**Six-axis industrial robot arm on a pedestal, with a laser welding head**

**Who and why**
- Welding shops need one arm that reaches all round a fixture. A specialist maker sells it through dealers, who install it, re-tool it and service it on site with hand tools.
- 1,500 a year. A premium product: accuracy and life come before price.

**Performance**
- Payload 24 kg at 1,730 mm reach (to the wrist centre), with the load's centre up to 80 mm beyond the tool flange and 80 mm off its axis.
- Speed at least 170°/s on the three main axes, 360°/s on the wrist.
- Waist covers the full circle. Wrist: roll ±180°, bend ±130°, flange ±400°.
- Repeatability ±0.1 mm.

**Size and mass**
- Forearm no wider than 280 mm, to enter fixtures.
- Floor plate within 650 mm square.
- Complete station no more than 420 kg.

**Must fit**
- Cell floors with four M20 anchors on a 490 mm square.
- Dealers' other stands: four M16 on a 335 mm square.
- A 2 kW fibre laser wobble head, fed by a 26 mm conduit that can tug with 150 N.
- A 40 mm open way through forearm and wrist for other tools' hoses.
- Eight signal wires and two 6 mm air lines, from base to elbow.
- A separate controller; 200 V three-phase, 2 kW average.

**Safety and environment**
- ISO 10218-1. If control fails at full load, reach and speed, the three main axes must still be stopped near the ends of their range.
- Spatter, fume and dust; no grease on the work.
- Axis positions survive a power cut and a battery change.

**Maker**
- A machine builder with foundry and machine shop. Its machining centre can't take pieces near a metre long; the router can, but holds no close fit on large rims. Tooling must pay back at this volume.

---

**What the load asks of each axis**

I start at the flange and work back. With the flange 100 mm from the bend axis, the load's centre lies √(180² + 80²) = 197 mm from it. That is 24 × 9.81 × 0.197 = 46 N m, and about 49 with the wrist's own weight. Roll sees the same when the wrist is bent, and at least 2 more from the two wrist motors, 61 mm off its axis.

For the main axes I estimate 58 kg for elbow casing, forearm and wrist, and 29 kg for the lower arm. Stretched out level, the elbow then holds about 430 N m. The shoulder holds 430 + 82 × 9.81 × 0.76 + 29 × 9.81 × 0.38 = 1,150 N m. These two figures decide where I can afford iron.

**Where the joints go**

The shoulder stands 150 mm ahead of the waist axis and 505 mm above the base's feet. The lower arm is 760 mm. The roll axis lies 200 mm above the elbow, and the wrist 795 mm ahead of it. Reach is 150 + 760 + √(795² + 200²) = 1,730 mm.

With the shoulder on the waist axis, the arms would have to be 150 mm longer, and the payload alone would add 35 N m to the shoulder. With the roll axis through the elbow, the elbow's motor and reducer would lie across the way into its hollow shaft. The 200 mm rise clears them.

The lower arm is a single beam beside the turret. A fork round the turret would need a second bearing at each end and would shut in the harness, which now crosses each hub in the open, in a soft cloth boot that a fitter can unwrap.

**A waist that turns the whole circle**

The wires must pass through the middle, so the reducer is hollow and its 1.5 kW motor stands beside it. A motor on the axis would block the bore. The ratio is 36.75 × 78/27 = 106, and 7.2 N m × 106 × 0.8 gives 610 N m. A steel tube of 54 mm bore guards the wires, which lie loose so that they share the twist.

A fixed peg and block can't allow a full turn, because their own width is lost. So the turret's peg pushes a sliding dog. The dog moves 8° each way; peg and stem take up 25 mm at 216 mm radius, or 6.6°; the stop comes 1.4° past the half turn. At each end of the dog's track a steel tube, 19 × 2 × 48 mm, stands between two urethane pads and folds at about 30 kN over 33 mm. That absorbs 990 J, but by the masses above the arm at full reach, load and speed brings ½ × (24 × 1.91² + 58 × 1.25² + 29 × 0.53²) × 3.44² = 1,100 J, so it falls short, and needs a trial once changed. A drive that still pushes takes 8.3 of the 30 kN, so tubes and track must lengthen to fold over at least 1,100 / (30 − 8.3) = 51 mm, plus a margin, and the base grows with them, toward its two rear M16 bolts, which a key must still reach. The tube is then renewed, for which the robot must be lifted off its pedestal and its base unscrewed from below, as the turret's skirt covers some of the stop's screws. Dealers bring hand tools, so how to open the stop from outside has to be worked out.

The reducer's own bearings carry the whole arm. They allow 2,450 N m of tilt in normal starts and 4,900 in an emergency. The shoulder's peak torque with the weight makes 3,250, so the controller's ramps keep the shoulder at least 800 N m below its peak.

**Shoulder and elbow**

A 2.5 kW motor on a 121 to 1 cycloidal reducer gives 11.9 × 121 × 0.85 = 1,220 N m against the 1,150, or 6% more on estimated masses. The elbow has 4.1 × 126 × 0.8 = 413 N m, and its reducer is rated at 412. That is slightly less than the 430 of a long hold at full stretch. Its peak of 1,029 N m covers quick movement, and the brake takes over in a pause, but not in a slow weld. The next motor and reducer up would add weight at the end of a shoulder that has 6% to spare. So this stays open: either both drives grow, or the buyer, whom I have yet to ask, agrees to shorter welds at full stretch.

The lower arm is cast in A356 aluminium. In ductile iron with the same walls it would weigh more than twice as much, and the shoulder has only 70 N m in hand. Its box has walls of about 8 mm, but the inner one is 14: it holds the core openings, and every waist start twists the box. The arm is too long for the machining centre. On the router the carrier rims get 1 mm of room, and a hardened sleeve in a fine-bored pilot centres each hub. Eighteen M10 at 45 kN hold 7,400 N m at the shoulder with a friction of 0.15, and still 5,900 with 0.12, against the drive's peak of 3,060. How much preload the casting keeps at 205 MPa under the washers is to be tested.

A 30 mm pin of soft S355 stops the shoulder. It bends in an overrun and is renewed. At 37 kN and 0.2 m from the axis it puts 7,400 N m on the waist's bearings, against the 4,900 they allow. A stop held to that would have only 4,900 − 3,060 − 1,150 = 690 N m left against the drive's peak and the arm's weight, so a limit switch that bypasses the control must cut the drive first, and the stop must then yield more softly over a longer way, at some cost in range. The elbow has two urethane-jacketed buffers.

**A hollow wrist in a narrow forearm**

Two obvious layouts lose. Concentric drive shafts from the elbow would have to run round the 40 mm way, each on large bearings of its own. A motor on the bend axis would start about 100 mm from the middle and be 126 mm long, so it would reach 226 mm where I have 140. So both wrist motors lie across the forearm, and toothed belts run down its sides. The covers close at 240 mm.

Bend uses a strain wave set of 80 to 1 in one tine, rated at 63 N m. Its cup leaves a bore of only 20 mm, so it can't serve roll or twist. Those use a hypoid ring of 30 to 1 round an open 50 mm bore, with a spur stage before it: 1.27 × 60 × 0.7 = 53 N m for roll, 1.27 × 50.6 × 0.7 = 45 for twist.

Each hypoid pinion runs in a matched pair of angular contact bearings. At 53 N m the load is 1.68 kN on a rating of 10.6, so (10.6/1.68)³ = 250 million turns, or about 6,100 hours at a third of full speed. Shims set mesh and backlash. Lip seals shut each gear room toward passage and outside.

**Head and conduit**

The laser conduit stays outside. Inside the wrist it would have to turn 90° within 100 mm. Three struts carry it, one on the turret and two on the elbow casing. The head hangs on two milled aluminium plates and slides 5 mm each way on a key to set focus.

**Pedestal and base**

The pedestal is a welded box column, 406 mm square with 6.35 mm walls. Under 3,250 N m the column's own bending moves the wrist about 0.05 mm; the flex of foot and top plate, whose bolts stand some 30 to 40 mm off its walls, has yet to be added. A 250 mm column of the same wall would give 0.2 mm, and the wrist would swing by that after a hard stop. The top's four seats are faced after welding. Two dowels locate the arm, one in a hole and one in a slot, so that their spacing needn't be exact.

**Making 1,500 a year**

Base (grey iron), turret (ductile iron), lower arm, elbow casing and forearm are sand cast with cores; iron goes only where no arm drive lifts it. The smaller aluminium castings (wrist body, gear housing, covers) are meant for gravity dies, as pressure dies cost several times as much. Whether patterns and dies pay back at this volume has to be worked out from quotes. Shafts, hubs and retainers are turned; lids and most plates are laser-cut. Motors, reducers, gear sets, bearings and seals are bought.

**Wires, assembly, service**

Power and encoder lines enter through two latched connectors behind the base. The user's eight wires and two air hoses end on top of the elbow casing. The arm's harness ends in plugs under the elbow's side cover, where the elbow motor, roll motor and forearm have harnesses of their own. Any one can be changed alone.

The turret is built up first, then the lower arm, a bench-built elbow, the forearm and the wrist. The belts are tensioned by sliding their motors in slots. Two lithium cells, each behind a diode on their board so that neither can charge the other, keep the encoders' turn counts, so one can be changed while the other holds.

**Check against the brief**

- Reach: met, 1,730 mm. Payload: missed at full stretch, where a long hold or slow weld exceeds the elbow's continuous rating by about 4%. The shoulder's 6% must also carry harness, struts and conduit, and roll has 53 N m for at least 51: both to be worked out from weighed parts, with a larger motor where they fall short, and at the shoulder a larger reducer too, as its own is rated at 1,225.
- Speed: met by rating, 197, 190 and 210°/s on the main axes (170 asked), 410, 410 and 620 on the wrist (360 asked).
- Range: met on the bare arm, waist ±180°, roll ±200°, bend ±150°, flange ±455°. With the wrist bent 90°, the welding head can meet the forearm over part of the flange's turn, and struts and conduit narrow the ranges too; the cell must keep out of there. What range is left has to be worked out, and the buyer asked whether it is enough.
- Repeatability: to be tested. ISO 10218-1: missed until the stops are changed, as it wants them to hold at full load and speed; the rest to be tested with the controller. Life: to be worked out for every reducer on a real cycle.
- Forearm 240 mm of 280, floor plate 560 mm of 650, open way 50 mm for 40: met.
- Mass: 371 kg expected, to be weighed.
- Floor anchors (22 mm holes, 490 mm square), M16 pattern (18 mm holes, 335 mm square), laser head and user lines: met. Conduit tug: a single one is met by the struts, with 150 × 389 / 1,022 = 57 MPa in the top one's tube and 150 × 521 / 764 = 102 in the turret's rod, at its tapped end, against a yield of at least 355. Both struts on the elbow are 25 × 3 tube. In 19 × 2 the top one would have 150 × 386 / 414 = 140 MPa, which is high for its weld if repeated; the thicker pair puts 0.5 kg more on the shoulder. The top foot's screws lie on a diagonal, to clear the weld. The life of welds, rod and plastic clips is to be tested.
- Supply: 200 V met; 2 kW average to be tested on a real cycle.
- Overrun: waist missed, as its tube folds too short a way, and shoulder missed, as its pin overloads the waist's bearings; both to be tested once changed. Elbow missed: its buffers bear the drive's peak torque, but stop the full load only from about three quarters of full speed. The controller keeps the elbow below that speed near those ends, but this limit fails with it, so the buffers, which are struck from the side, must give way to thicker ones that take at least 1 / 0.75² = 1.8 times the energy, and the work of a drive that still pushes, at some cost in range.
- Spatter, dust and grease sealing: to be tested. Position memory: to be tested.
- Cost: not costed.

Among the wear parts, two need a life test: the air hoses that twist in the waist, and the forearm harness, which rolls in a tight loop round the roll shaft.

The model that follows doesn't yet have these stops or the shoulder's limit switch. It can't be released until all three stops are changed and tried, the switch with them, and the waist's can be opened from outside with hand tools.

design.py (build123d, millimetres) builds the pieces and their assembly, and ends with product, the parts list, where each made piece names the folder of its shop programs. Its other words: bodies: what moves as one, the first standing still; joins: how the copies of a body hold; joints: a tree, each at 0 in the pose drawn; stops: copies that meet at the end of a range; couples: gears, screws, belts and cables; followers: pushed along until they touch; cables: drawn only; order: each copy with the way it comes from, and how far; show: about six seconds of the product at work; stands: false if it is held, hung or bolted down; mounted: what a wall, door or bench holds; pushed: stays until it is moved on; slings: cloth or cord fast to two bodies; yearly: how many are made in a year; spec: the ratings, loads, sizes and flows of such a product; drives: what moves each axis; tools: tool points with their payload; harnesses: wires and cables with their ends, holds and runs, cut to length; tolerances: datums, sizes and fits that matter, by piece. Part 1 of 5:

FILE: design.py
"""Six-axis hollow-wrist industrial arm, 24 kg at 1730 mm, on its pedestal, with a laser welding head."""

import math
from functools import cache
from typing import NamedTuple

from build123d import *


class Holes(NamedTuple):
    """Like holes, entered from one side of a piece at a level on that axis. Spots are in the other two coordinates."""
    name: str
    side: str
    level: float
    spots: list
    d: float
    depth: float
    kind: str = "drill"  # or tap, ream
    sink: tuple = ()  # counterbore: diameter, depth
    fine: float = 0  # pitch of a fine thread
    cone: float = 0  # diameter of a 90 degree countersink
    tip: float = 0  # the drill's point, where it is not the mill's


class Bore(NamedTuple):
    """Stepped bores: (diameter, depth), and the fit on a seat, which gets a lead-in. Depth 0 faces a boss."""
    name: str
    side: str
    level: float
    spots: list
    steps: list
    cored: float = 0
    stock: float = 4


class Flat(NamedTuple):
    """A milled face or pocket: what stands within the rim, up to stock above the level, is taken off."""
    name: str
    side: str
    level: float
    rim: list
    stock: float = 4


class Ring(NamedTuple):
    """A ring that is milled away from top to floor under a level: a groove in a bore, or the room round a spigot."""
    name: str
    side: str
    level: float
    spots: list
    inner: float
    outer: float
    top: float
    floor: float
    undercut: bool = True
    through: tuple = ()  # of spot faces behind a wall: the bore by which the cutter gets there


class Turned(NamedTuple):
    """A round piece along z: (diameter, up to z) outside and inside, and outer grooves (diameter, from, to)."""
    start: float
    outside: list
    inside: list = []
    grooves: list = []
    lands: tuple = ()  # outer steps that a seal's lip is pushed onto, over a taper at their start
    root: float = 0  # the blend that is left at the foot of each outer shoulder


class Gear(NamedTuple):
    module: float
    teeth: int
    start: float
    end: float


class Servo(NamedTuple):
    """An AC servo motor with brake and absolute encoder: flange face on z = 0, shaft toward +z."""
    name: str
    square: float
    plate: float
    spigot: tuple  # diameter, height
    circle: float
    bolt: int
    shaft: tuple  # diameter, end
    key: tuple  # width, length
    end_thread: int
    lengths: tuple  # stator, brake, encoder
    cap: float
    grams: int


class Cycloid(NamedTuple):
    """A two-stage cycloidal reducer with its own main bearings: carrier face on z = 0, motor toward +z."""
    name: str
    carrier: float
    body: float
    flange: tuple  # diameter, from, to
    length: float
    circle: float
    bolt: int
    hollow: list
    grams: int
    screws: int = 12
    dowels: tuple = ()  # in the flange
    grease_ways: tuple = ()  # through the carrier


def ring(circle, count, first=0, at=(0, 0)):
    return [polar(circle / 2, first + 360 * k / count, at) for k in range(count)]


def polar(radius, angle, at=(0, 0)):
    return at[0] + radius * math.cos(math.radians(angle)), at[1] + radius * math.sin(math.radians(angle))


def grid(wide, high, at=(0, 0)):
    return [(at[0] + u * wide / 2, at[1] + v * high / 2) for u, v in ((-1, -1), (1, -1), (1, 1), (-1, 1))]


def rounded(*corners):
    """A rim from corners (u, v, radius), anticlockwise. A rim is a row of circles joined by tangents; a negative radius is a hollow."""
    rim = []
    for k, (u, v, r) in enumerate(corners):
        here = Vector(u, v)
        back, on = [(Vector(*corners[i % len(corners)][:2]) - here).normalized() for i in (k - 1, k + 1)]
        turn = on.cross(back).Z
        centre = here + (back + on) * (r / abs(turn))
        rim.append((centre.X, centre.Y, math.copysign(r, turn)))
    return rim


def oblong(u0, u1, v0, v1, r):
    return rounded((u0, v0, r), (u1, v0, r), (u1, v1, r), (u0, v1, r))


# ---- Standards ----
PITCH = {3: 0.5, 4: 0.7, 5: 0.8, 6: 1, 8: 1.25, 10: 1.5, 12: 1.75, 16: 2}  # ISO 261
CLEAR = {3: 3.4, 4: 4.5, 5: 5.5, 6: 6.6, 8: 9, 10: 11, 12: 13.5, 16: 18}  # ISO 273
CAP_HEAD = {3: (5.5, 2.5), 4: (7, 3), 5: (8.5, 4), 6: (10, 5), 8: (13, 6), 10: (16, 8), 12: (18, 10), 16: (24, 14)}  # ISO 4762: head, key
BUTTON_HEAD = {4: (7.6, 2.2, 2.5), 5: (9.5, 2.75, 3), 6: (10.5, 3.3, 4)}  # ISO 7380: head, height, key
SUNK_HEAD = {3: (6.72, 2), 4: (8.96, 2.5), 5: (11.2, 3), 8: (17.92, 5)}  # ISO 10642: head, key
SEAL_TAPER = (2, 3.5)  # DIN 3760: rise, length
KEYWAY = {3: (1.8, 1.4), 4: (2.5, 1.8), 5: (3, 2.3), 6: (3.5, 2.8)}  # DIN 6885: depth in shaft, in hub
LEAD_IN, SLIP, TIGHT, DRILL_POINT, JIG_POINT, BACKLASH = 0.5, 0.03, 0.01, 140, 118, 0.06
NIP = 0.1  # a clamped bearing ring stands this much proud, so that the screws bear on it and not on its housing
DOWEL_POSITION = 0.015  # zone of the dowel holes under a gear housing or cover
SHIM = 0.5  # picked at assembly from 0.2 to 0.8, in steps of 0.02
STOCK, DRAFT, DIE_STOCK, DIE_DRAFT = 3, math.tan(math.radians(1.3)), 2, math.tan(math.radians(2))
THIN, SHEET, STRIP, PLATE, GASKET, SQUEEZED = 1.9, 3.04, 4.76, 6.35, 3, 2
CENTRE = [(0, 0)]

# ---- Axes ----
SHOULDER = (150, 505)
LOWER_ARM, ELBOW_RISE, FOREARM, FLANGE_FACE = 760, 200, 795, 100
POSE = {"waist": -54, "shoulder": 30, "elbow": 31, "roll": 31, "bend": 90, "twist": -60}
TRAVEL = {"waist": (-180, 180), "shoulder": (-105, 155), "elbow": (-160, 86), "roll": (-200, 200), "bend": (-150, 150),
          "twist": (-455, 455)}

# ---- Motors and reducers ----
WAIST_SERVO = Servo("AC servo motor 200 V 1.5 kW, 7.2 N m, 4500 rpm, 24 V brake, absolute encoder, shaft seal", 130, 12, (110, 5), 145, 8,
                    (22, 55), (6, 32), 6, (112, 50, 34), 84, 8600)
SHOULDER_SERVO = WAIST_SERVO._replace(name="AC servo motor 200 V 2.5 kW, 11.9 N m, 4500 rpm, 24 V brake, absolute encoder, shaft seal",
                                      lengths=(146, 50, 34), grams=12000)
ELBOW_SERVO = Servo("AC servo motor 200 V 1.3 kW, 4.1 N m, 5000 rpm, 24 V brake, absolute encoder, shaft seal", 100, 10, (95, 3), 115, 6,
                    (19, 45), (6, 28), 6, (100, 38, 30), 76, 5600)
WRIST_SERVO = Servo("AC servo motor 200 V 400 W, 1.27 N m, 6000 rpm, 24 V brake, absolute encoder, shaft seal, IP67, potted leads",
                    60, 6, (50, 3), 70, 5, (14, 30), (5, 20), 5, (70, 34, 22), 56, 1700)
CENTRING_SLEEVE = (21, 26, 20)
CARRIER_PILOT = (CENTRING_SLEEVE[1] + SLIP, CENTRING_SLEEVE[2] / 2 + 0.5)
# The waist unit's bearings allow 2450 N m of tilt in starts and stops, which the controller's ramps keep to, and 4900 in an emergency stop;
# the shoulder's peak torque and the weight put 3250 on them.
WAIST_UNIT = Cycloid("cycloidal reducer, hollow, size 100, 36.75 to 1, 980 N m", 160, 200, (250, 36, 60), 72, 226, 10,
                     [(64, 40), (97, 48), (91, 72)], 19500, grease_ways=(polar(64, 60),))
SHOULDER_UNIT = Cycloid("cycloidal reducer, size 125, 121 to 1, 1225 N m", 160, 186, (221, 28, 52), 80, 204, 10,
                        [CARRIER_PILOT, (24, 58), (43, 80)], 13900)
ELBOW_UNIT = Cycloid("cycloidal reducer, size 42, 126 to 1, 412 N m", 112, 133, (159, 20, 38), 65, 146, 6, [CARRIER_PILOT, (24, 56), (33, 65)],
                     6300, screws=16, dowels=ring(146, 2, 11.25))
GREASE_WAY = 10
# The elbow reducer's dowels: slotted spring pins, ISO 8752
SPRING_PIN_D = 6  # nominal diameter: that of the drilled hole
SPRING_PIN_L = 30  # length
SPRING_PIN_WALL = 1.2  # wall thickness
SPRING_PIN_CHAMFER = 1.3  # length of the tapered ends
SPRING_PIN_SLOT = 0.72  # slot width, fitted


def motor_taps(name, side, level, at, servo, depth):
    return Holes(name, side, level, ring(servo.circle, 4, 45, at), servo.bolt, depth, "tap")


def sunk_holes(taps, level, spots, depth):
    return Holes("screws", "+Z", level, spots, CLEAR[taps.d], depth + 1, cone=SUNK_HEAD[taps.d][0])


def small_port(side, level, spots, depth):
    """For an M6 plug."""
    return [Bore("grease port face", side, level, spots, [(11, 0)]), Holes("small grease port", side, level, spots, 6, depth, "tap")]


def grease_port(side, level, spots, depth, stock=4):
    """For a DIN 908 plug, M10 x 1."""
    return [Bore("grease port face", side, level, spots, [(18, 0)], stock=stock),
            Holes("grease port", side, level, spots, 10, depth, "tap", fine=1)]


# ---- Pedestal ----
PEDESTAL_H, COLUMN, COLUMN_WALL = 500, 406.4, 6.35
FOOT_W, FOOT_T, FOOT_HOLE, ANCHORS, ANCHOR_HOLE = 560, 15.88, 340, 490, 22
TOP_W, TOP_T, TOP_SEAT = 476, 19.05, 18  # the seats of the base's feet are faced after welding
BASE_BOLTS = grid(335, 335)
TOP_TAPS = Holes("base bolts", "+Z", TOP_SEAT, BASE_BOLTS, 16, TOP_SEAT + 5, "tap")
BASE_PINS, BASE_PIN_L = [(-114, -175), (114, 175)], 40
TOP_DOWELS = Holes("base dowels", "+Z", TOP_T, BASE_PINS, 10, 14, "ream")
TOP_CUTS = [Bore("foot seats", "+Z", TOP_SEAT, BASE_BOLTS, [(44, 0)], stock=2), TOP_DOWELS]
TOP_HOLDS = Holes("clamping holes", "+Z", TOP_T, grid(200, 200), 8, TOP_T + 1)

# ---- Base ----
BASE_W, BASE_FOOT, BOLT_FACE, BASE_RELIEF = 375, 22, 20, 4
DRUM_R, DRUM_H, DRUM_INSIDE, DECK = 190, 160, 170, (63, 83)
DECK_BOSS, WAIST_SEAT, WAIST_BORE = (96, 60), 84, 60
BOX_BACK, BOX_W, BOX_H, BOX_DRAFT = -309, 284, 145, 3
RATING_PLATES, RATING_TOP, RATING_T = {"Rating plate": (-273, 58, 50), "Serial plate": (-185, 100, 36)}, 125, 0.5  # middle, width, height
BATTERY_BOX, BATTERY_TOP = (-305, -243, -48, 134), 204
BATTERY_AT = (sum(BATTERY_BOX[:2]) / 2, sum(BATTERY_BOX[2:]) / 2)
# Waist stop: the turret's peg carries a sliding dog along, until that meets a pad 1.4 degrees past either end of the full turn.
# The pads bear the drive's 8.3 kN. In an overrun the tube between them folds at 30 kN over 33 mm, which takes 990 of the 1100 J of the
# arm at full reach, load and speed, and is then renewed; the dog's stem has 490 MPa as the first fold starts
STOP_X, STOP_W, STOP_FACE, STOP_FLOOR, PEG_D = -216, 49, 147.5, 123.5, 24
DOG_W, DOG_T, DOG_SPAN, DOG_END, DOG_H, DOG_TRAVEL = 23, 23.7, 4.7, 7, 42, 8  # span and travel in degrees
STEM_W, STEM_L, STEM_ROOT, PAD_T, PAD_SPIGOT, CRUSH_D, CRUSH_WALL, CRUSH_L, CRUSH_STROKE = 13, 26, 1.5, 8, 4, 19.05, 2, 48, 33
PEG_AT, TRACK_W, TRACK_SPAN, TRACK_END = (-STOP_X, 0), DOG_W + 1, DOG_SPAN + DOG_TRAVEL, DOG_END + 2 * PAD_T + CRUSH_L
TRACK_CORNER, STOP_END = 7, TRACK_END + 10


def stop_rim(width, span, end, r, axis=(-STOP_X, 0)):
    """A band round the waist axis, so many degrees to each side, with straight ends."""
    corners = [(*polar(end - r, 180 + way * (span + 90), polar(side * (width / 2 - r) - STOP_X, 180 + way * span, axis)), r)
               for way, side in ((1, 1), (1, -1), (-1, -1), (-1, 1))]
    return [(*axis, width / 2 - STOP_X), *corners[:2], (*axis, width / 2 + STOP_X), *corners[2:]]


def beside_track(along, out):
    """A spot so far along the track from its middle, and so far outside its centre line."""
    turn = max(-TRACK_SPAN, min(TRACK_SPAN, math.degrees(along / -STOP_X)))
    return polar(along + STOP_X * math.radians(turn), 270 + turn, polar(out - STOP_X, 180 + turn, (-STOP_X, 0)))


DOG_RIM, STEM_RIM = stop_rim(DOG_W, DOG_SPAN, DOG_END, 4), oblong(-STEM_W / 2, STEM_W / 2, -STEM_L / 2, STEM_L / 2, 3)
STOP_BLOCK = stop_rim(STOP_W - 0.5, TRACK_SPAN, STOP_END, 4, (0, 0))
STOP_BED = rounded((-244, -50, 20), (-220, -140, 0), (-119, -140, 0), (-119, 140, 0), (-220, 140, 0), (-244, 50, 20))
STOP_SCREWS = [beside_track(along, out) for along in (-120, -70, -38, -19, 0, 19, 38, 70, 120) for out in (-17.5, 17.5)]
STOP_TAPS = Holes("stop plate", "+Z", STOP_FACE, [(STOP_X + x, y) for x, y in STOP_SCREWS], 5, 15.5, "tap")
STOP_PLATE_HOLES = sunk_holes(STOP_TAPS, PLATE, STOP_SCREWS, PLATE)
# New grease enters the turret over the centre gear and pushes the old down through the reducer and out of the drum's far side
GREASE_SHAFT = Holes("grease way", "+Z", WAIST_SEAT, WAIST_UNIT.grease_ways, GREASE_WAY, 13)
GREASE_OUTLET = Holes("grease outlet", "+Y", 184.5, [(GREASE_SHAFT.spots[0][0], WAIST_SEAT - GREASE_SHAFT.depth)], 14, 15, "tap", fine=1.5)
GREASE_GALLERY = Holes("grease gallery", "+Y", GREASE_OUTLET.level, GREASE_OUTLET.spots, 12, 133)
BOWL_DRAINS = [Holes("drain of the bowl", side, DRUM_R + 1, [(0, DECK[1] + 6)], 14, 34, tip=JIG_POINT) for side in ("+X", "+Y")]
WAIST_CARRIER_TAPS = Holes("carrier", "-Z", 0, [polar(64, a + b) for a in (0, 120, 240) for b in (-24, 0, 24)], 12, 25, "tap")
PANEL_TAPS = Holes("connector plate", "-X", BOX_BACK, [(y, z) for y in (-131, -10, 131) for z in (13, 136)], 5, 11, "tap")
LID_TAPS = Holes("battery lid", "+Z", BATTERY_TOP, grid(46, 166, BATTERY_AT), 4, 10, "tap")
BASE_CLIP_TAP = Holes("harness clip", "-Z", 40, [(-140, 15)], 5, 11, "tap")
# The base stands on its first dowel with a hole, and on the second with a slot that points at the first
SLOT_PLAY, SLOT_ANGLE = 1, math.degrees(math.atan2(BASE_PINS[1][1], BASE_PINS[1][0]))
DOWEL_SLOT = [(*polar(way * SLOT_PLAY, SLOT_ANGLE, BASE_PINS[1]), (TOP_DOWELS.d + SLIP) / 2) for way in (-1, 1)]
BASE_HOLDS = Holes("clamping holes", "+Z", BASE_FOOT, grid(260, 345), 8, 26)
BASE_CUTS = [
    BASE_HOLDS,
    *(Bore("foot", "-Z", 0, [at], [(58, 0)]) for at in BASE_BOLTS),
    Bore("tube seat", "-Z", DECK_BOSS[1], CENTRE, [(198, 0), (WAIST_BORE, 33, "H7")], 52),
    Holes("carrier screws", "-Z", DECK_BOSS[1], WAIST_CARRIER_TAPS.spots, CLEAR[12], 33),
    Bore("clip boss", "-Z", BASE_CLIP_TAP.level, BASE_CLIP_TAP.spots, [(60, 0)]), BASE_CLIP_TAP,
    Bore("carrier seat", "+Z", WAIST_SEAT + 4, CENTRE, [(198, 0), (WAIST_UNIT.carrier, 4, "H7")], 52),
    Bore("bolt faces", "+Z", BOLT_FACE, BASE_BOLTS, [(32, 0)], stock=2),
    Holes("base bolts", "-Z", 0, BASE_BOLTS, CLEAR[16], BASE_FOOT + 1),
    Holes("dowel", "-Z", 0, BASE_PINS[:1], TOP_DOWELS.d, BASE_FOOT + 2, "ream"), Flat("dowel slot", "-Z", BASE_FOOT + 2, DOWEL_SLOT, BASE_FOOT + 2),
    Flat("stop face", "+Z", STOP_FACE, stop_rim(STOP_W + 1.5, TRACK_SPAN, STOP_END + 10, 10, (0, 0))),
    Flat("dog's track", "+Z", STOP_FLOOR, stop_rim(TRACK_W, TRACK_SPAN, TRACK_END, TRACK_CORNER, (0, 0)), STOP_FACE - STOP_FLOOR),
    GREASE_SHAFT, Bore("outlet face", "+Y", GREASE_OUTLET.level, GREASE_OUTLET.spots, [(22, 0)], stock=6), GREASE_OUTLET, GREASE_GALLERY,
    Flat("battery box rim", "+Z", BATTERY_TOP, oblong(-315, -233, -58, 144, 12)), LID_TAPS,
    Flat("connector face", "-X", BOX_BACK, oblong(-160, 160, -12, 160, 26), 7), PANEL_TAPS]
PANEL_EDGE, PANEL_WINDOW = (-BOX_W / 2, BOX_W / 2, BASE_RELIEF + 1, BOX_H - 1, 5), (-123, 123, 21, 128, 10)
PANEL_GASKET = PANEL_EDGE, PANEL_WINDOW, [(-y, z) for y, z in PANEL_TAPS.spots], 8.4
FLOOR_GASKET, FLOOR_FOAM = ((-187, 187, -187, 187, 150), (-162, 162, -162, 162, 150), [], 0), 4.5  # between base and pedestal
LID_GASKET = (*BATTERY_BOX, 6), (*(edge + inset for edge, inset in zip(BATTERY_BOX, (6, -6, 6, -6))), 24), LID_TAPS.spots, 7.4
SOCKETS, SOCKET_W, SOCKET_L, SOCKET_H, SOCKET_CUT, SOCKET_SCREWS = [(96, 72), (42, 72)], 43, 93, 29, (35, 64), (32,
        83)  # heavy-duty housing, size 10B
HOOD_L, HOOD_H, HOOD_GLAND, SOCKET_BACK, INSERT_DEPTH, INSERT_RIM = 73, 58, 30, 13, 12, oblong(-17, 17, -31, 31, 2)
LEVER_PIVOT, LEVER_HOOK, LEVER_STUD, LEVER_T = (20, 14), (23, 36), 5, 3
USER_SOCKET, AIR_INLETS, BLANK_AT, BLANK = (-12, 56), [(-8, 108), (-110, 116)], (-62, 100), (52, 42, 8)
SOCKET_TAPS = Holes("sockets", "+Z", STRIP, [p for at in SOCKETS for p in grid(*SOCKET_SCREWS, (-at[0], at[1]))], 4, 7, "tap")
BLANK_TAPS = Holes("blanking cover", "+Z", STRIP, grid(40, 30, (-BLANK_AT[0], BLANK_AT[1]))[::2], 4, 7, "tap")
PORT_TAPS = [Holes("user port", "+Z", STRIP, [(-USER_SOCKET[0], USER_SOCKET[1])], 16, 7, "tap", fine=1),
             Holes("air ports", "+Z", STRIP, [(-y, z) for y, z in AIR_INLETS], 14, 7, "tap", fine=1)]
AIR_PORT = Holes("port", "+Z", 12, CENTRE, 10, 9.5, "tap", fine=1)
EARTH_TAP = Holes("earth screw", "+Z", STRIP, [(60, 50)], 5, 7, "tap")
BOARD, BOARD_T, BOARD_POSTS, STANDOFF_D, STANDOFF_L = (42, 136), 1.6, grid(28, 120), 5.4, 12
STANDOFF_TAP = Holes("board", "+Z", STANDOFF_L, CENTRE, 3, 6.5, "tap")
CELLS, HOLDER_HOLES = [(-9.5, 4), (9.5, 4)], [(6, -2.75), (-6, -49.23)]  # AA holders
TUBE_TOP = 215
WAIST_TUBE = Turned(DECK_BOSS[1] - 4, [(63, DECK_BOSS[1]), (WAIST_BORE + 0.09, WAIST_SEAT), (WAIST_BORE - SLIP, TUBE_TOP)], [(54, TUBE_TOP)])

# ---- Turret ----
SKIRT_R, SKIRT, HEAD_R, HEAD_TOP, HEAD_WALL = 203, (165, 190), 196, 283, 9
TRAY_R, TRAY_SIDE, TRAY_FRONT, TRAY_UNDER, TRAY_ROOM = 215, -188, 126, 200, (212, 271)
TRAY_RIM = [(-176, 98, 14), (0, 0, TRAY_R), (-102, TRAY_SIDE + 14, 14), (TRAY_FRONT - 12, TRAY_SIDE + 12, 12), (TRAY_FRONT - 12, 10, 12)]
TRAY_COVER_RIM = [(-204, -26, 8), (0, 0, TRAY_R - 2), (-103, -178, 8), (-18, -178, 8), (-18, -102, 8), (-84, -81, -12), (-104, -26, 8)]
TRAY_WINDOW = rounded((-196, -36, 10), (-170, -104, 60), (-100, -170, 30), (-28, -170, 10), (-28, -110, 10), (-112, -110, 26),
                      (-112, -36, 10))
HUMP, HUMP_W = rounded((-22, 272, 2), (122, 272, 2), (122, 290, 8), (66, 322, 16)), 64
SLEEVE_FOOT, SLEEVE_LEAN, SLEEVE_SPLAY, CUFF_D, CUFF_L = (96, -160, 316), 26, 16, 50, 14
MOTOR_WELL = oblong(-104, 100, 29, 260, 14)
UPRIGHT = [(268, -86, 186, -88, 27, 62), (318, -64, 217, -75, 26, 54), (381, -39, 250, -70, 26, 38), (444, -12, 274, -70, 26, 22),
           (522, 22, 277, -70, 26, 14)]  # z, x0, x1, y0, y1, front radius
PLINTH, PLINTH_Z = rounded((132, -92, 8), (216, -92, 70), (216, 22, 30), (132, 22, 8)), (274, 296)
UPRIGHT_PADS = [oblong(29, 55, 351, 377, 4), oblong(17, 33, 420, 436, 4)]  # for a cable clamp, and for the shoulder's zero mark
RING_R, RING_Y, UPRIGHT_WALL = 133, (-75, 30), 12
RING_RIB = oblong(56, 130, -44, 40, 16)  # stands the shoulder ring on the waist hub, and feeds it in the mould
FEED_PAD, FEED_PAD_Y = oblong(70, 150, 370, 460, 16), 0  # from that rib to the shoulder motor's seat, which it feeds
FEED_BAR = oblong(-42, -6, 266, PLINTH_Z[1] + 2, 6)  # from that rib to the plinth, likewise
SHOULDER_CARRIER = -90
WAIST_GEAR_TEETH, WAIST_PINION_TEETH = Gear(2, 78, 0, 16), Gear(2, 27, 38, 56)
WAIST_MOTOR_ANGLE, WAIST_MOTOR_FACE, WAIST_GEAR_Z = 75, 232, 176
GEAR_BEARING, WAIST_SEAL, WAIST_BOSS_R = 194.5, 213.5, 57  # the centre gear's upper bearing, and the seal over it
WAIST_MOTOR = polar(WAIST_GEAR_TEETH.teeth + WAIST_PINION_TEETH.teeth, WAIST_MOTOR_ANGLE)
PINION_ROOM = [(10, 168), (32, 171)]  # radius and floor: deep under the pinion's screw, higher over the reducer's threads
TURRET_SEAT = WAIST_SEAT + WAIST_UNIT.flange[2]
WAIST_CASE_TAPS = Holes("waist reducer", "-Z", TURRET_SEAT, ring(WAIST_UNIT.circle, WAIST_UNIT.screws), 10, 19, "tap")
WAIST_MOTOR_TAPS = motor_taps("waist motor", "+Z", WAIST_MOTOR_FACE, WAIST_MOTOR, WAIST_SERVO, 16)
SHOULDER_CASE_TAPS = Holes("shoulder reducer", "-Y", SHOULDER_CARRIER + SHOULDER_UNIT.flange[2],
                           ring(SHOULDER_UNIT.circle, SHOULDER_UNIT.screws, 0, SHOULDER), 10, 19, "tap")
SHOULDER_MOTOR_TAPS = motor_taps("shoulder motor", "+Y", RING_Y[1], SHOULDER, SHOULDER_SERVO, 16)
TRAY_TAPS = Holes("tray cover", "+Z", HEAD_TOP + 1, [(-201, -27), (-176, -108), (-100, -178), (-19, -177), (-19, -103), (-104, -27)], 5, 16,
                  "tap")
BRACKET_TAPS = Holes("strut bracket", "+Z", HEAD_TOP + 1, [(-112, -1), (-112, 25)], 8, 17, "tap")
TRAY_CLIP_TAPS = Holes("harness clips", "+Z", 230, [(-128, -78), (-56, -131)], 5, 11, "tap")
TURRET_BUSH, BUSH_D = (-146, 72), 24
CORE_HOLE, CORE_HOLE_ANGLE, CORE_HOLE_Z = 36, -15, 243
TURRET_DRAINS = Holes("drains of the motor well", "+Z", TRAY_ROOM[0], [(-90, 110), (-58, 160)], 8, 13)
WAIST_VENT = Holes("grease vent", "+Y", 165.5, [(27, 222)], 6, 35)
TRAY_SIDE_TAP = Holes("accessory hole", "-Y", TRAY_SIDE, [(-94, 264)], 5, 10, "tap")
TURRET_CUTS = [
    TURRET_DRAINS,
    Bore("waist reducer seat", "-Z", TURRET_SEAT, CENTRE, [(262, 0), (WAIST_UNIT.body, 13, "H7"), (170, GEAR_BEARING - TURRET_SEAT),
         (100, GEAR_BEARING + 11 - TURRET_SEAT, "H7"), (80, WAIST_SEAL - TURRET_SEAT, "H7"), (66, TUBE_TOP + 7 - TURRET_SEAT)], 58),
    WAIST_CASE_TAPS,
    Bore("waist motor seat", "+Z", WAIST_MOTOR_FACE, [WAIST_MOTOR], [(WAIST_SERVO.spigot[0], 6, "H7")], 62),
    Flat("waist motor face", "+Z", WAIST_MOTOR_FACE, oblong(-46, 98, 43.4, 172, 10)), WAIST_MOTOR_TAPS,
    Flat("tray rim", "+Z", HEAD_TOP + 1, rounded((-225, -200, 10), (-7, -200, 10), (-7, -91, 10), (-93, -91, 10), (-93, 44, 10),
                                                 (-225, 44, 10))), TRAY_TAPS, BRACKET_TAPS,
    Bore("clip bosses", "+Z", TRAY_CLIP_TAPS.level, TRAY_CLIP_TAPS.spots, [(26, 0)]), TRAY_CLIP_TAPS,
    Holes("cable bush", "+Z", HEAD_TOP, [TURRET_BUSH], BUSH_D, 15),
    *grease_port("+Z", 211, [(-60, 48)], 15),
    Bore("shoulder reducer seat", "-Y", RING_Y[0], [SHOULDER], [(226, 37), (SHOULDER_UNIT.body, 67, "H7")], 176), SHOULDER_CASE_TAPS,
    Bore("screw face", "-Y", TRAY_SIDE, TRAY_SIDE_TAP.spots, [(12, 0)], stock=2), TRAY_SIDE_TAP,
    Bore("shoulder motor seat", "+Y", RING_Y[1], [SHOULDER], [(196, 0), (SHOULDER_SERVO.spigot[0], 6, "H7"), (62, 14, "H7"), (52, 36)], 44),
    SHOULDER_MOTOR_TAPS,
    *grease_port("+Y", RING_Y[1] - 1, [polar(106, 90, SHOULDER)], 16),
    *grease_port("+Y", WAIST_VENT.level, WAIST_VENT.spots, 11, 2), WAIST_VENT]
GEAR_HUB = GEAR_BEARING - WAIST_GEAR_Z
WAIST_GEAR = Turned(0, [(160, 16), (85, GEAR_HUB), (80 + 2 * TIGHT, GEAR_HUB + 10)], [(76, 7), (68, GEAR_HUB + 10)])
WAIST_GEAR_TAPS = Holes("centre gear", "+Z", WAIST_GEAR_Z - WAIST_SEAT, ring(98, 6), 6, 11, "tap")
WAIST_GEAR_HOLES = Holes("screws", "+Z", 16, WAIST_GEAR_TAPS.spots, CLEAR[6], 17, sink=(11, 8))
WAIST_PINION = Turned(6, [(36, 38), (58, 56)], [(22, 56)])

# ---- Lower arm: x forward, z along it ----
ARM_PARTING, ARM_WALL, ARM_EDGE = -112, 8, 14
LOWER_HUB, UPPER_HUB = (120, -140, -85), (77, -128, -83)  # radius, outer face, inner face
# Sections of the beam: z, x0, x1, y0, y1
ARM_BEAM = [(20, -111, 111, -136, -88), (80, -100, 100, -146, -88), (137, -95, 78, -172, -88), (200, -92, 52, -202, -90),
            (240, -91, 40, -208, -92), (300, -91, 30, -208, -94),
            (375, -92, 22, -208, -95), (485, -93, 19, -208, -95), (525, -91, 21, -205, -94), (580, -82, 32, -174, -91),
            (650, -72, 52, -146, -88), (700, -69, 63, -131, -87), (745, -69, 69, -124, -87)]
ARM_CHANNEL = rounded((-76, 108, 14), (66, 108, 14), (22, 226, 150), (6, 380, 300), (4, 540, 150), (42, 700, 10), (-52, 700, 10),
                      (-77, 530, 150))
CHANNEL_FLOOR, ARM_COVER_Y = -141, -205
ARM_COVER_RIM = rounded((-83, 222, 6), (35, 222, 6), (15, 340, 400), (11, 520, 6), (-83, 520, 6))
ARM_CORE_HOLES, ARM_CORE_D = [(-30, 290), (-36, 500)], 44
ARM_INNER_WALL = 14  # the beam's box is twisted at each start and stop of the waist, and this wall has the core's holes
ELBOW_CARRIER, HUB_RELIEF = -88, -110
# Hub screws are drawn to 45 kN on hard washers (205 MPa on the casting): the shoulder holds 7400 N m, the elbow 2700
SHOULDER_CARRIER_TAPS = Holes("carrier", "-Z", 0,
                              [polar(r, a + b) for a in (30, 150, 270)
                               for r, b in ((69, -28.5), (69, -9.5), (69, 9.5), (69, 28.5), (46, -14.5), (46, 14.5))], 10, 21, "tap")
ELBOW_CARRIER_TAPS = Holes("carrier", "-Z", 0, [polar(45, a + b) for a in (60, 180, 300) for b in (-30, 0, 30)], 10, 21, "tap")
ARM_COVER_TAPS = Holes("arm cover", "-Y", ARM_COVER_Y, [(-75, 250), (17, 250), (-75, 448), (4, 448), (-75, 505), (3, 505)], 5, 11, "tap")
ARM_COVER_SPARES = Holes("for the user's cable clamp", "+Z", THIN, grid(36, 54, (-35, 478)), 4, 4, "tap")
ARM_CLIP_TAPS = Holes("harness clips", "-Y", -147.5, [(-62, 272), (-62, 472)], 5, 10, "tap")
ARM_GRIP_TAPS = Holes("wire clips", "-Y", -164.5, [(-45, 322), (-45, 422)], 5, 10, "tap")
ELBOW_STOP_TAP = Holes("elbow stop", "+Y", -86, [(-86, 645)], 12, 25, "tap")  # meets the casing's nose 3 degrees past the upper limit
STOP_LUG, STOP_LUG_BACK = [(*ELBOW_STOP_TAP.spots[0], 18), (-66, 596, 8), (-56, 692, 8)], -128
# The shoulder's stop pin meets the turret's upright just past either limit. It bears the drive's 15 kN at 290 MPa; in an overrun it
# bends at 37 kN, which overloads the waist's bearings, takes the arm's 820 J within 22 degrees, and is then renewed. Its socket carries the bending, at 140 MPa
PIN_AT, PIN_FACE, PIN_SOCKET, PIN_BOSS_R, PIN_D, PIN_L = (-15, 201), -87, (40, 45), 32, 30, 54
STOP_PIN = Turned(-PIN_SOCKET[1], [(PIN_SOCKET[0] - 0.2, 0), (PIN_D, PIN_L)], root=2)
PIN_TAP = Holes("end screw", "-Z", STOP_PIN.start, CENTRE, 8, 19, "tap")
PIN_SCREW = Holes("stop pin's screw", "-Y", CHANNEL_FLOOR, [PIN_AT], CLEAR[8], 11, cone=SUNK_HEAD[8][0])
SHOULDER_BUFFER, ELBOW_BUFFER = (PIN_D - 1, 40, PIN_L - 2 * STOP_PIN.root), (30, 36, 12)  # bore, diameter, length; diameter, length, screw
ARM_DRAINS = Holes("drains", "-Y", CHANNEL_FLOOR, ARM_CORE_HOLES, 8, ARM_WALL + 2)
HUB_HOLDS = [Holes("clamping hole", "-Y", hub[1], [(0, z)], 8, HUB_RELIEF - hub[1] + 2)
             for hub, z in ((LOWER_HUB, 0), (UPPER_HUB, LOWER_ARM))]  # they become the grease ports
ELBOW_SCREWS = [(x, z + LOWER_ARM) for x, z in ELBOW_CARRIER_TAPS.spots]
# The arm is too long for the machining centre, and the router holds no fit on a carrier's rim. So the rims have room, and each carrier is
# centred by a sleeve in a fine-bored pilot hole; both bolting faces are skimmed by one tool in that same set-up
RIM_ROOM, SKIM = 1, 0.2
HUB_FACES = [(SHOULDER_CARRIER, CENTRE, SHOULDER_UNIT.carrier + RIM_ROOM), (ELBOW_CARRIER, [(0, LOWER_ARM)], ELBOW_UNIT.carrier + RIM_ROOM)]
HUB_WELLS = [Holes("grease way", "+Y", face + 9, spots, 18, face + 9 - HUB_RELIEF, tip=JIG_POINT) for face, spots, _ in HUB_FACES]
HUB_SCREW_HOLES = [Holes("shoulder screws", "+Y", SHOULDER_CARRIER, SHOULDER_CARRIER_TAPS.spots, CLEAR[10], 39),
                   Holes("elbow screws", "+Y", ELBOW_CARRIER, ELBOW_SCREWS, CLEAR[10], 29)]
ARM_CUTS = [
    *(Bore("carrier's recess", "+Y", inner, spots, [(2 * r + 4, 0), (d, inner - face - SKIM)])
      for (r, _, inner), (face, spots, d) in zip((LOWER_HUB, UPPER_HUB), HUB_FACES)),
    Bore("buffer lug", "+Y", ELBOW_STOP_TAP.level, ELBOW_STOP_TAP.spots, [(36, 0)]),
    Bore("stop pin's socket", "+Y", PIN_FACE, [PIN_AT], [(2 * PIN_BOSS_R + 6, 0), PIN_SOCKET]),
    *(Bore("bolting face", "+Y", face, spots, [(d, 0), (CENTRING_SLEEVE[1], CENTRING_SLEEVE[2] / 2, "H7")], stock=SKIM)
      for face, spots, d in HUB_FACES),
    Bore("shoulder screw heads", "-Y", LOWER_HUB[1], SHOULDER_CARRIER_TAPS.spots, [(21, 12)], stock=6),
    Bore("elbow screw heads", "-Y", UPPER_HUB[1], ELBOW_SCREWS, [(21, 12)], stock=4),
    *grease_port("-Y", LOWER_HUB[1] + 3, CENTRE, 29), *grease_port("-Y", UPPER_HUB[1] + 3, [(0, LOWER_ARM)], 17),
    Flat("cover seat", "-Y", ARM_COVER_Y, oblong(-105, 62, 195, 545, 12)), ARM_COVER_TAPS,
    Bore("clip bosses", "-Y", ARM_CLIP_TAPS.level, ARM_CLIP_TAPS.spots, [(19, 0)]), ARM_CLIP_TAPS,
    Bore("wire clip bosses", "-Y", ARM_GRIP_TAPS.level, ARM_GRIP_TAPS.spots, [(19, 0)]), ARM_GRIP_TAPS]

# ---- Hypoid sets and their spur stages, for roll and twist; z counts from the crossing of the axes ----
HYPOID_OFFSET, HYPOID_RATIO, HYPOID_FACE, HYPOID_HUB, HYPOID_BORE, HYPOID_D, HYPOID_ROOM = 18, 30, 7.5, 11, 65, 84, 85
ROLL_RING_BACK, TWIST_RING_BACK, TAIL_SEAL = 34, 22, (70, HYPOID_ROOM, 8)
RING_PRESS = 0.08  # 32 MPa over 20 mm on the roll shaft: 360 N m at a friction of 0.1
# Each pinion runs in a matched pair of 40 degree bearings, back to back in one bore: load centres at 40 and 73, the mesh at 35.
# At 53 N m the thrust is 2.2 kN and P = 1.68 kN on C = 10.6: 250 million turns each way, 6100 h at a third of full speed.
# At 150 N m P0 = 3.3 kN on C0 = 5. A shim at each end of the pair sets the mounting distance.
PINION_BEARING, PINION_FLOOR, PINION_SHOULDER, KEEPER_D, KEEPER_T, KEEPER_CIRCLE = (12, 37, 12), 44, 30, 54, 3, 45
NUT_D, NUT_T, TAB_WASHER, TAB_W, TAB_T, TAB_TIP = 22, 4, (17, 25), 3, 1, 4.5  # DIN 981 KM1, DIN 5406 MB1
NUT_ROOM = (TAB_WASHER[1] + 3, TAB_T + NUT_T + 0.7)
PINION_SEATS = [PINION_FLOOR + SHIM + k * PINION_BEARING[2] for k in range(3)]  # head bearing, tail bearing, spur wheel
PINION_FACE, PINION_KEY = PINION_SEATS[2] + SHIM, (PINION_BEARING[0], 4, 8, PINION_SEATS[2] + 4.5)
WHEEL_TEETH, ROLL_PINION_TEETH, TWIST_PINION_TEETH = Gear(1, 54, 72.5, 77.5), Gear(1, 27, 15.5, 22.5), Gear(1, 32, 72.5, 78)
GEAR_ROOF = WHEEL_TEETH.end + 0.5
SPUR_WHEEL = Turned(PINION_SEATS[2], [(20, WHEEL_TEETH.start), (56, WHEEL_TEETH.end)], [(PINION_BEARING[0], WHEEL_TEETH.end)])
ROLL_PINION_END = 31.5
ROLL_PINION = Turned(4, [(23, ROLL_PINION_TEETH.start), (29, ROLL_PINION_TEETH.end), (23, ROLL_PINION_END)], [(14, ROLL_PINION_END)])
PINION_KEEPER = Turned(0, [(KEEPER_D, KEEPER_T)], [(PINION_SHOULDER, KEEPER_T)])


def pinion_seat(side, way, at):
    return [Bore("pinion seat", side, way * PINION_FACE, [at], [(KEEPER_D + 1, NIP), (PINION_BEARING[1], PINION_FACE - PINION_FLOOR, "H7"),
                                                                (PINION_SHOULDER - 1, PINION_FACE - 37), (20, PINION_FACE - 24)], stock=0),
            Holes("bearing keeper", side, way * PINION_FACE, ring(KEEPER_CIRCLE, 4, 45, at), 3, 8.5, "tap")]


KEEPER_HOLES = sunk_holes(pinion_seat("+Z", 1, (0, 0))[1], KEEPER_T, ring(KEEPER_CIRCLE, 4, 45), KEEPER_T)
PASSAGE = 50

# ---- Elbow casing: origin on the elbow, x along the roll axis ----
NECK_W, NECK_FACE, CASING_WALL, CASING_BACK = 46, 50, 7, -100
NECK_RIM = rounded((CASING_BACK - 2, -40, 12), (-58, -86, 40), (70, -92, 50), (287, 116, 12), (287, 196, 12), (96, 196, 12), (90, 70, 16),
                   (CASING_BACK - 2, 64, 12))
NECK_PAD = oblong(174, 210, 62, 88, 5)
NECK_ROOM = rounded((96, -40, 8), (252, 106, 12), (252, 170, 8), (164, 170, 8), (164, 122, 8), (102, 122, 8), (98, 62, 8), (80, 44, 8))
ELBOW_HUB_R, ROLL_AXIS = 82, (0, ELBOW_RISE)
BARREL, BARREL_R, GEAR_CASE_R, BARREL_MOUTH_R = (66, 290), 69, 53, 71
ROLL_CROSS, ROLL_MOTOR_FACE, ROLL_BEARING, ROLL_COLLAR, ROLL_LAND = 102, 95, BARREL[1] - SHIM - 16, 260, 90
ROLL_TAIL = ROLL_CROSS + ROLL_RING_BACK
ROLL_WHEEL = (ROLL_CROSS, ELBOW_RISE + HYPOID_OFFSET)
ROLL_MOTOR = (ROLL_CROSS, ROLL_WHEEL[1] - (WHEEL_TEETH.teeth + ROLL_PINION_TEETH.teeth) / 2)
ROLL_HOUSING_RIM = oblong(67.5, 136.5, 132, 255, 10)
SIDE_BOX_Y, SIDE_COVER_TOP, SIDE_FLANGE = -150, -214, 6
SIDE_BOX_RIM = rounded((153, 110, 24), (256, 110, 30), (283, 140, 30), (283, 236, 30), (250, 263, 30), (153, 263, 30))
SIDE_DOME_RIM = rounded((186, 138, 22), (246, 138, 14), (264, 160, 14), (264, 216, 14), (248, 230, 14), (186, 230, 26))
SNOUT, SNOUT_W, SNOUT_L = (147, -180, 96), 58, 86
# The spigot centres the reducer's case and sixteen screws hold it; two spring dowels share the torque of an emergency stop.
# Their holes are drilled through those in the reducer's flange once it is screwed down, and their slots lie along the load
ELBOW_CASE_TAPS = Holes("elbow reducer", "-Y", -NECK_FACE, ring(ELBOW_UNIT.circle, ELBOW_UNIT.screws), 6, 19, "tap")
ELBOW_CASE_DOWELS = Holes("reducer dowels", "-Y", -NECK_FACE, [(x, -y) for x, y in ELBOW_UNIT.dowels], SPRING_PIN_D, 14, tip=JIG_POINT)
ELBOW_MOTOR_TAPS = motor_taps("elbow motor", "+Y", NECK_FACE, (0, 0), ELBOW_SERVO, 17)
ROLL_HOUSING_TAPS = Holes("gear housing", "-Y", -PINION_FACE, grid(54, 106, (ROLL_CROSS, 193.5)), 5, 12, "tap")
ROLL_DOWELS = Holes("housing dowels", "-Y", -PINION_FACE, [(ROLL_CROSS, 140), (130, 184)], 4, 6, "ream")
SIDE_COVER_TAPS = Holes("side cover", "-Y", SIDE_BOX_Y, [(160, 176), (166, 250), (243, 256), (276, 226), (276, 150), (238, 117)], 5, 12,
                        "tap")
ROLL_RETAINER_TAPS = Holes("bearing retainer", "+X", BARREL[1], ring(131, 8, 22.5, ROLL_AXIS), 4, 10, "tap")
ROLL_CAP_TAPS = Holes("rear cap", "-X", BARREL[0], ring(96, 4, 45, ROLL_AXIS), 4, 10, "tap")
BACK_STRUT_Z, TOP_STRUT_X, TOP_PAD = 12, 232, 273
BACK_STRUT_TAPS = Holes("rear strut", "-X", CASING_BACK, grid(40, 72, (0, BACK_STRUT_Z)), 6, 12, "tap")
TOP_STRUT_TAPS = Holes("top strut", "+Z", TOP_PAD, [(TOP_STRUT_X - 21, -11), (TOP_STRUT_X + 21, 11)], 6, 15, "tap")
NECK_BUSH, BOX_BUSH, LEAD_WINDOW = (180, 92), (-114, 210), oblong(162, 248, 214, 252, 10)
BOX_CLIP_TAP = Holes("lead clip", "-Y", -76, [(192, 232)], 5, 11, "tap")
SNOUT_CLIP_TAP, CLIP_POST = Holes("wire clip", "-Y", SIDE_BOX_Y, [(180, 151)], 5, 10, "tap"), (5.3, 12, 20)
STOP_NOSE, STOP_NOSE_R = (78, 142), 14
NECK_STOP_TAP = Holes("elbow stop", "-Y", -80, [(141, 53)], 12, 25, "tap")  # meets the lower arm's front edge 1.5 degrees past the lower limit
OUTLET_FACE = 262  # the user's outlets, on top of the side box
OUTLET_TAPS = [PORT_TAPS[0]._replace(level=OUTLET_FACE, spots=[(240, -119)], depth=10),
               PORT_TAPS[1]._replace(level=OUTLET_FACE, spots=[(242, -92), (218, -92)], depth=10)]
ROLL_PINION_SEAT = pinion_seat("-Y", -1, ROLL_WHEEL)

CASING_CUTS = [
    Bore("elbow reducer seat", "-Y", -NECK_FACE, CENTRE, [(168, 0), (ELBOW_UNIT.body, 29, "H7")], 120), ELBOW_CASE_TAPS,
    Flat("gear housing face", "-Y", -PINION_FACE, oblong(54, 139, 118, 263, 10), 8), ROLL_HOUSING_TAPS, ROLL_DOWELS, *ROLL_PINION_SEAT,
    Bore("motor pinion room", "-Y", -PINION_FACE, [ROLL_MOTOR], [(31, 11.5)], stock=0),
    Bore("buffer boss", "-Y", NECK_STOP_TAP.level, NECK_STOP_TAP.spots, [(42, 0)]), NECK_STOP_TAP,
    Flat("side box rim", "-Y", SIDE_BOX_Y, oblong(140, 296, 98, 276, 26)), SIDE_COVER_TAPS,
    BOX_CLIP_TAP, SNOUT_CLIP_TAP,
    Bore("elbow motor seat", "+Y", NECK_FACE, CENTRE, [(168, 0), (ELBOW_SERVO.spigot[0], 4, "H7"), (47, 12, "H7"), (40, 30)], 32),
    ELBOW_MOTOR_TAPS,
    Holes("cable bush", "+Y", NECK_W, [NECK_BUSH], BUSH_D, 10), *grease_port("+Y", NECK_FACE, [(0, -59)], 30, 0),
    *grease_port("+Y", GEAR_CASE_R - 2, [(92, ELBOW_RISE)], 14),
    Bore("front bearing seat", "+X", BARREL[1], [ROLL_AXIS],
         [(150, NIP), (120, 16 + 2 * SHIM, "H7"), (110, BARREL[1] - ROLL_COLLAR - 1, "H7")], 102, 6), ROLL_RETAINER_TAPS,
    *small_port("+Y", BARREL_MOUTH_R - 1.5, [(ROLL_BEARING + 8, ELBOW_RISE)], 12),  # into the roll bearing's oil groove
    Bore("gear room", "-X", BARREL[0], [ROLL_AXIS], [(112, 0), (HYPOID_ROOM, 83, "H7")], 64, 6),
    ROLL_CAP_TAPS,
    Holes("cable bush", "-X", 152, [BOX_BUSH], BUSH_D, 12),
    Flat("rear pad", "-X", CASING_BACK, oblong(-60, 60, -55, 80, 12)), BACK_STRUT_TAPS,
    Flat("top pad", "+Z", TOP_PAD, oblong(190, 274, -32, 32, 12)), TOP_STRUT_TAPS, *grease_port("+Z", 254, [(92, -8)], 14, 3),
    *small_port("+Z", ELBOW_RISE + BARREL_R - 1, [(ROLL_BEARING - 2.5, 0)], 15),  # the roll bearing's vent
    Flat("outlet face", "+Z", OUTLET_FACE, oblong(204, 256, -134, -79, 10)), *OUTLET_TAPS]
ROLL_GEAR_ROOM, ROLL_HOUSING_FACE = [(*ROLL_MOTOR, 17), (*ROLL_WHEEL, 30)], oblong(50, 154, 114, 273, 26)
ROLL_HOUSING_CUTS = [
    Flat("joint face", "+Y", -PINION_FACE, ROLL_HOUSING_FACE, DIE_STOCK),
    Flat("gear room", "+Y", -GEAR_ROOF - 1, ROLL_GEAR_ROOM, GEAR_ROOF + 1 - PINION_FACE),
    Bore("nut room", "+Y", -GEAR_ROOF - 1, [ROLL_WHEEL], [(NUT_ROOM[0], NUT_ROOM[1] - 1)], stock=0),
    ROLL_DOWELS._replace(side="+Y"),
    Flat("motor face", "-Y", -ROLL_MOTOR_FACE, ROLL_HOUSING_FACE, DIE_STOCK),
    Bore("motor seat", "-Y", -ROLL_MOTOR_FACE, [ROLL_MOTOR], [(WRIST_SERVO.spigot[0], 4, "H7"), (32, 17)], stock=0),
    ROLL_MOTOR_TAPS := motor_taps("motor", "-Y", -ROLL_MOTOR_FACE, ROLL_MOTOR, WRIST_SERVO, 12),
    Holes("screws", "-Y", -ROLL_MOTOR_FACE, ROLL_HOUSING_TAPS.spots, CLEAR[5], 27, sink=(9.5, 6))]
ROLL_NECK, FORE_ROOT, ROLL_NOSE, LEAD_HOLE = 56, 302, 307, (0, 32.6)
LEAD_SLOT = [(side, LEAD_HOLE[1], 6) for side in (-4, 4)]  # the wrist leads pass it with their plugs on, one after the other
ROLL_SHAFT = Turned(54, [(55, ROLL_CROSS + 7), (60, ROLL_TAIL), (65 + 2 * TIGHT, ROLL_TAIL + 10), (70, ROLL_COLLAR), (ROLL_LAND, ROLL_BEARING),
                         (80, ROLL_NOSE)], [(PASSAGE, ROLL_NOSE)],
                    [(58.2, ROLL_CROSS + HYPOID_HUB - 1.6, ROLL_CROSS + HYPOID_HUB), (ROLL_NECK, ROLL_TAIL + 14, ROLL_COLLAR - 1)], (4,))
SEAL_RING = Turned(ROLL_BEARING + 16, [(ROLL_LAND, FORE_ROOT)], [(80 + SLIP, FORE_ROOT)], lands=(0,))
# Ten screws, 29 degrees apart, leave the top of the circle to the leads, and all lie in the forearm's open channel.
# At 12 kN each, on hard washers and spot faces (150 MPa), the joint stays shut to 1650 N m in its weakest way; the elbow's peak gives 555
FOREARM_TAPS = Holes("forearm", "+Z", ROLL_NOSE, [polar(32.5, 270 + 29 * (k - 4.5)) for k in range(10)], 6, 18.5, "tap")
ROLL_SHAFT_CUTS = [FOREARM_TAPS, Flat("lead slot", "+Z", ROLL_COLLAR - 4, LEAD_SLOT, ROLL_NOSE - ROLL_COLLAR + 4),
                   FOREARM_DOWEL := Holes("dowel", "+Z", ROLL_NOSE, [polar(32.5, 270)], 4, 6, "ream")]
ROLL_RETAINER = Turned(BARREL[1], [(2 * BARREL_MOUTH_R, 300)], [(108, 291), (98, 293), (110, 300)])
ROLL_RETAINER_HOLES = Holes("screws", "+Z", 300, ring(131, 8, 22.5), CLEAR[4], 11, sink=(8, 5))
ROLL_CAP = Turned(54, [(2 * GEAR_CASE_R, BARREL[0]), (HYPOID_ROOM - SLIP, 70)], [(58, 61), (68, 70)])
ROLL_CAP_HOLES = Holes("screws", "-Z", 54, ring(96, 4, 45), CLEAR[4], 13, sink=(8, 4))

# ---- Forearm: x along the roll axis, from the elbow ----
FORE_SIDE, FORE_CROWN, FORK_GAP, FORK_CROTCH, FORK_R = 102, 3, 72, 590, 50
TINE_RECESS = (82, 89)  # radius and floor of the round step in the far tine, in which the wrist's gear case swings
BEND_AXIS = (FOREARM, 0)
FORE_RIM = [(*BEND_AXIS, FORK_R), *rounded((803, 49, 1), (566, 98, 300), (342, 98, 16), (307, 52, 14), (307, -26, 14), (368, -26, 70),
                                           (478, 14, 200), (650, -6, 500), (782, -48, 1))[1:-1]]
FORE_COVER_RIM = [(*BEND_AXIS, FORK_R - 3), *rounded((803, 46, 1), (566, 95.5, 300), (346, 95.5, 30), (316, 50, 40), (316, -22, 24),
                                                     (368, -22, 66), (478, 17, 203), (650, -3, 503), (782, -45, 1))[1:-1]]
FORE_COVER_H, FORE_COVER_WALL, FORE_COVER_SINK = 18, 4, 6
BAY, BAY_FLOOR, BAY_ROOF, BAY_SIDE = (322, 582), 29.5, 94.5, 94
CHANNEL_ROOF, ROOT_WALL, ROOT_SEAT, SCREW_ROOM = PASSAGE / 2 + 0.5, 331, 329, (7.5, 380)  # the bay's floor lies clear of the passage
ROOT_SPOT_FACES = Ring("spot faces for the screws", "-X", ROOT_SEAT, [polar(19.7, 270 + angle) for angle in (-101.5, -29, 29, 101.5)], 0, 49, 0, 3,
                       through=CENTRE[0])  # cut from behind, in one set-up with the face that they are parallel to
PLUG_WINDOW, BAY_CLIP_TAP = oblong(345, 415, 35, 87, 12), Holes("lead clip", "-Y", -52, [(356, 45)], 5, 11, "tap")
TINE_POCKETS = {way: rounded((596, 14, 10), (660, 2, 200), (end, low, 10), (end, high, 10), (596, 72, 10))
                for way, end, low, high in ((-1, 736, -16, 42), (1, 704, -8, 49))}
MOTOR_Z, MOTOR_FACE, BELT_Y, BELT_PITCH, PULLEY_TEETH, BELT_W = 61, 79, 108.5, 5, 20, 9  # HTD 5M
BELT_SPAN = {"bend": 310, "twist": 400}
FORE_MOTOR = {axis: (FOREARM - math.sqrt(span**2 - MOTOR_Z**2), MOTOR_Z) for axis, span in BELT_SPAN.items()}
DRIVE_SIDE = {"bend": ("-Y", -1), "twist": ("+Y", 1)}
MOTOR_PLATE, MOTOR_WINDOW, PLATE_SLOTS = (-47, 60), (-33, 46), [(u, v) for u in (-40, 53) for v in (-18, 18)]
FORE_COVER_SPOTS = [(328, -6), (328, 46), (440, 11), (560, 86), (744, 48), (744, -26)]
FORE_COVER_LUGS = [*zip(FORE_COVER_SPOTS, [(319, -15), (316, 46), (442, 3), (561, 95), (746, 58), (742, -34)])]  # from screw to edge
BEND_LIP, BEND_BEARING, FLEX_FACE, RETAINER_SEAT, SPLINE_SEAT, BEND_SEAL = 37, 41, 55, 74.3, 76.8, (50, 58, 4)
TRUNNION_BEARING = (55, 72, 9)
# strain wave cup set, size 25
SPLINE_D, SPLINE_W, SPLINE_CIRCLE, SPLINE_PITCH_D, FLEX_CIRCLE, FLEX_BOSS, WAVE_HUB = 85, 10, 75, 63.5, 30, 5.3, 15.2
SPLINE_TAPS = Holes("circular spline", "-Y", -RETAINER_SEAT, ring(SPLINE_CIRCLE, 12, 0, BEND_AXIS), 4, 9, "tap")
FORE_COVER_TAPS = {axis: Holes("cover", side, way * FORE_SIDE, FORE_COVER_SPOTS, 4, 9.5, "tap") for axis, (side, way) in DRIVE_SIDE.items()}
MOTOR_PLATE_TAPS = {axis: Holes("motor plate", side, way * MOTOR_FACE,
                                [(FORE_MOTOR[axis][0] + way * u, MOTOR_Z + v) for u, v in PLATE_SLOTS], 5, 15, "tap")
                    for axis, (side, way) in DRIVE_SIDE.items()}


def motor_opening(axis, ends, more, half, r):
    u0, u1 = sorted(FORE_MOTOR[axis][0] + DRIVE_SIDE[axis][1] * u for u in ends)
    return oblong(u0 - more, u1 + more, MOTOR_Z - half, MOTOR_Z + half, r)


FORE_HOLDS = [Holes("clamping holes", side, way * (FORK_GAP + 8), [(654, 44), (690, 14)], 8, 9)
              for side, way in DRIVE_SIDE.values()]
FORE_CUTS = [
    *(cut for axis, (side, way) in DRIVE_SIDE.items() for cut in (
        Flat("cover face", side, way * FORE_SIDE, oblong(292, 860, -64, 108, 26)), FORE_COVER_TAPS[axis],
        Flat("motor plate seat", side, way * MOTOR_FACE, motor_opening(axis, MOTOR_PLATE, 3, 31.5, 7), FORE_SIDE - MOTOR_FACE),
        Flat("motor window", side, way * 64, motor_opening(axis, MOTOR_WINDOW, 0, 31, 7), MOTOR_FACE - 64), MOTOR_PLATE_TAPS[axis])),
    Bore("bend reducer seat", "-Y", -FORE_SIDE, [BEND_AXIS],
         [(SPLINE_D, FORE_SIDE - RETAINER_SEAT, "H7"), (68, FORE_SIDE - BEND_BEARING - 9.5), (65, FORE_SIDE - BEND_BEARING, "H7"),
          (BEND_SEAL[1], FORE_SIDE - BEND_LIP + 4, "H7")], 50, 0), SPLINE_TAPS, BAY_CLIP_TAP,
    Ring("face toward the wrist", "-Y", -BEND_LIP, [BEND_AXIS], 56, 82, 0, 4),
    Bore("trunnion bearing seat", "+Y", FORE_SIDE, [BEND_AXIS], [(TRUNNION_BEARING[1], FORE_SIDE - TINE_RECESS[1] + 2, "H7")], 66, 0),
    Bore("roll shaft seat", "-X", FORE_ROOT, CENTRE, [(146, 0), (80, ROLL_NOSE - FORE_ROOT + 2 * NIP, "H7"), (PASSAGE, ROOT_WALL - FORE_ROOT + 2)],
         44, 6), ROOT_SPOT_FACES,
    Holes("roll shaft screws", "-X", ROLL_NOSE, FOREARM_TAPS.spots, CLEAR[6], ROOT_SEAT - ROLL_NOSE + 1),
    Flat("lead slot", "-X", BAY[0] + 4, LEAD_SLOT, BAY[0] + 4 - ROLL_NOSE), FOREARM_DOWEL._replace(side="-X")]
MOTOR_PLATE_CUTS = [motor_taps("motor", "-Z", 0, (0, 0), WRIST_SERVO, 7)]
# Shims under the hub's shoulder and the retainer's nose are picked so that each ring of the bend bearing stands this much proud:
# hub and retainer clamp it, and then seat on their castings
BEND_NIP, BEND_SHIMS = 0.02, BEND_BEARING + 10
BEND_HUB = Turned(35, [(40, BEND_SHIMS + SHIM), (48, FLEX_FACE), (20, 59)], [(12, 53.2), (16 + TIGHT, 59)])  # the pilot bearing floats in it
BEND_HUB_HOLES = Holes("screws", "-Z", 35, ring(FLEX_CIRCLE, 8, 22.5), CLEAR[6], 21)
CLAMP_T = 5
CLAMP_RING, CLAMP_HOLES = Turned(0, [(40, CLAMP_T)], [(20.5, CLAMP_T)]), Holes("screws", "+Z", CLAMP_T, BEND_HUB_HOLES.spots,
        CLEAR[6], CLAMP_T + 1)
# The circular spline's screws draw the retainer onto the bend bearing's outer ring, with 25 kN by the time that its flange seats
BEND_RETAINER = Turned(BEND_SHIMS + SHIM, [(67.8, RETAINER_SEAT + BEND_NIP), (SPLINE_D - SLIP, SPLINE_SEAT)], [(58, 54.5), (64.8, SPLINE_SEAT)])
BEND_RETAINER_HOLES = Holes("screws", "+Z", SPLINE_SEAT, ring(SPLINE_CIRCLE, 12), CLEAR[4], 3.5)
BEND_SPACER = Turned(BEND_BEARING - 3, [(BEND_SEAL[0], BEND_BEARING)], [(40 + SLIP, BEND_BEARING)])  # the bend seal's land
SHAFT_END, PULLEY_HUB, INPUT_BEARING, INPUT_SEAL = BELT_Y + 1, 100, 94, 92.6
BEND_SHAFT = Turned(54, [(8, 59), (10.5, 62), (14, SPLINE_SEAT), (11, 91.8), (10, SHAFT_END - 0.5)])
BEND_PLATE = Turned(SPLINE_SEAT + SPLINE_W, [(SPLINE_D - SLIP, 92), (60, PULLEY_HUB - NIP)],
                    [(66, 88), (32, INPUT_SEAL), (19, INPUT_BEARING), (22 - TIGHT, PULLEY_HUB - NIP)])
INPUT_KEEPER_TAPS, INPUT_KEEPER_T = Holes("bearing keeper", "+Z", PULLEY_HUB - NIP, ring(48, 2), 4, 8, "tap"), 1.52
INPUT_KEEPER_RIM = [circle for end in INPUT_KEEPER_TAPS.spots for circle in ((*end, 6), (0, 0, 16))]
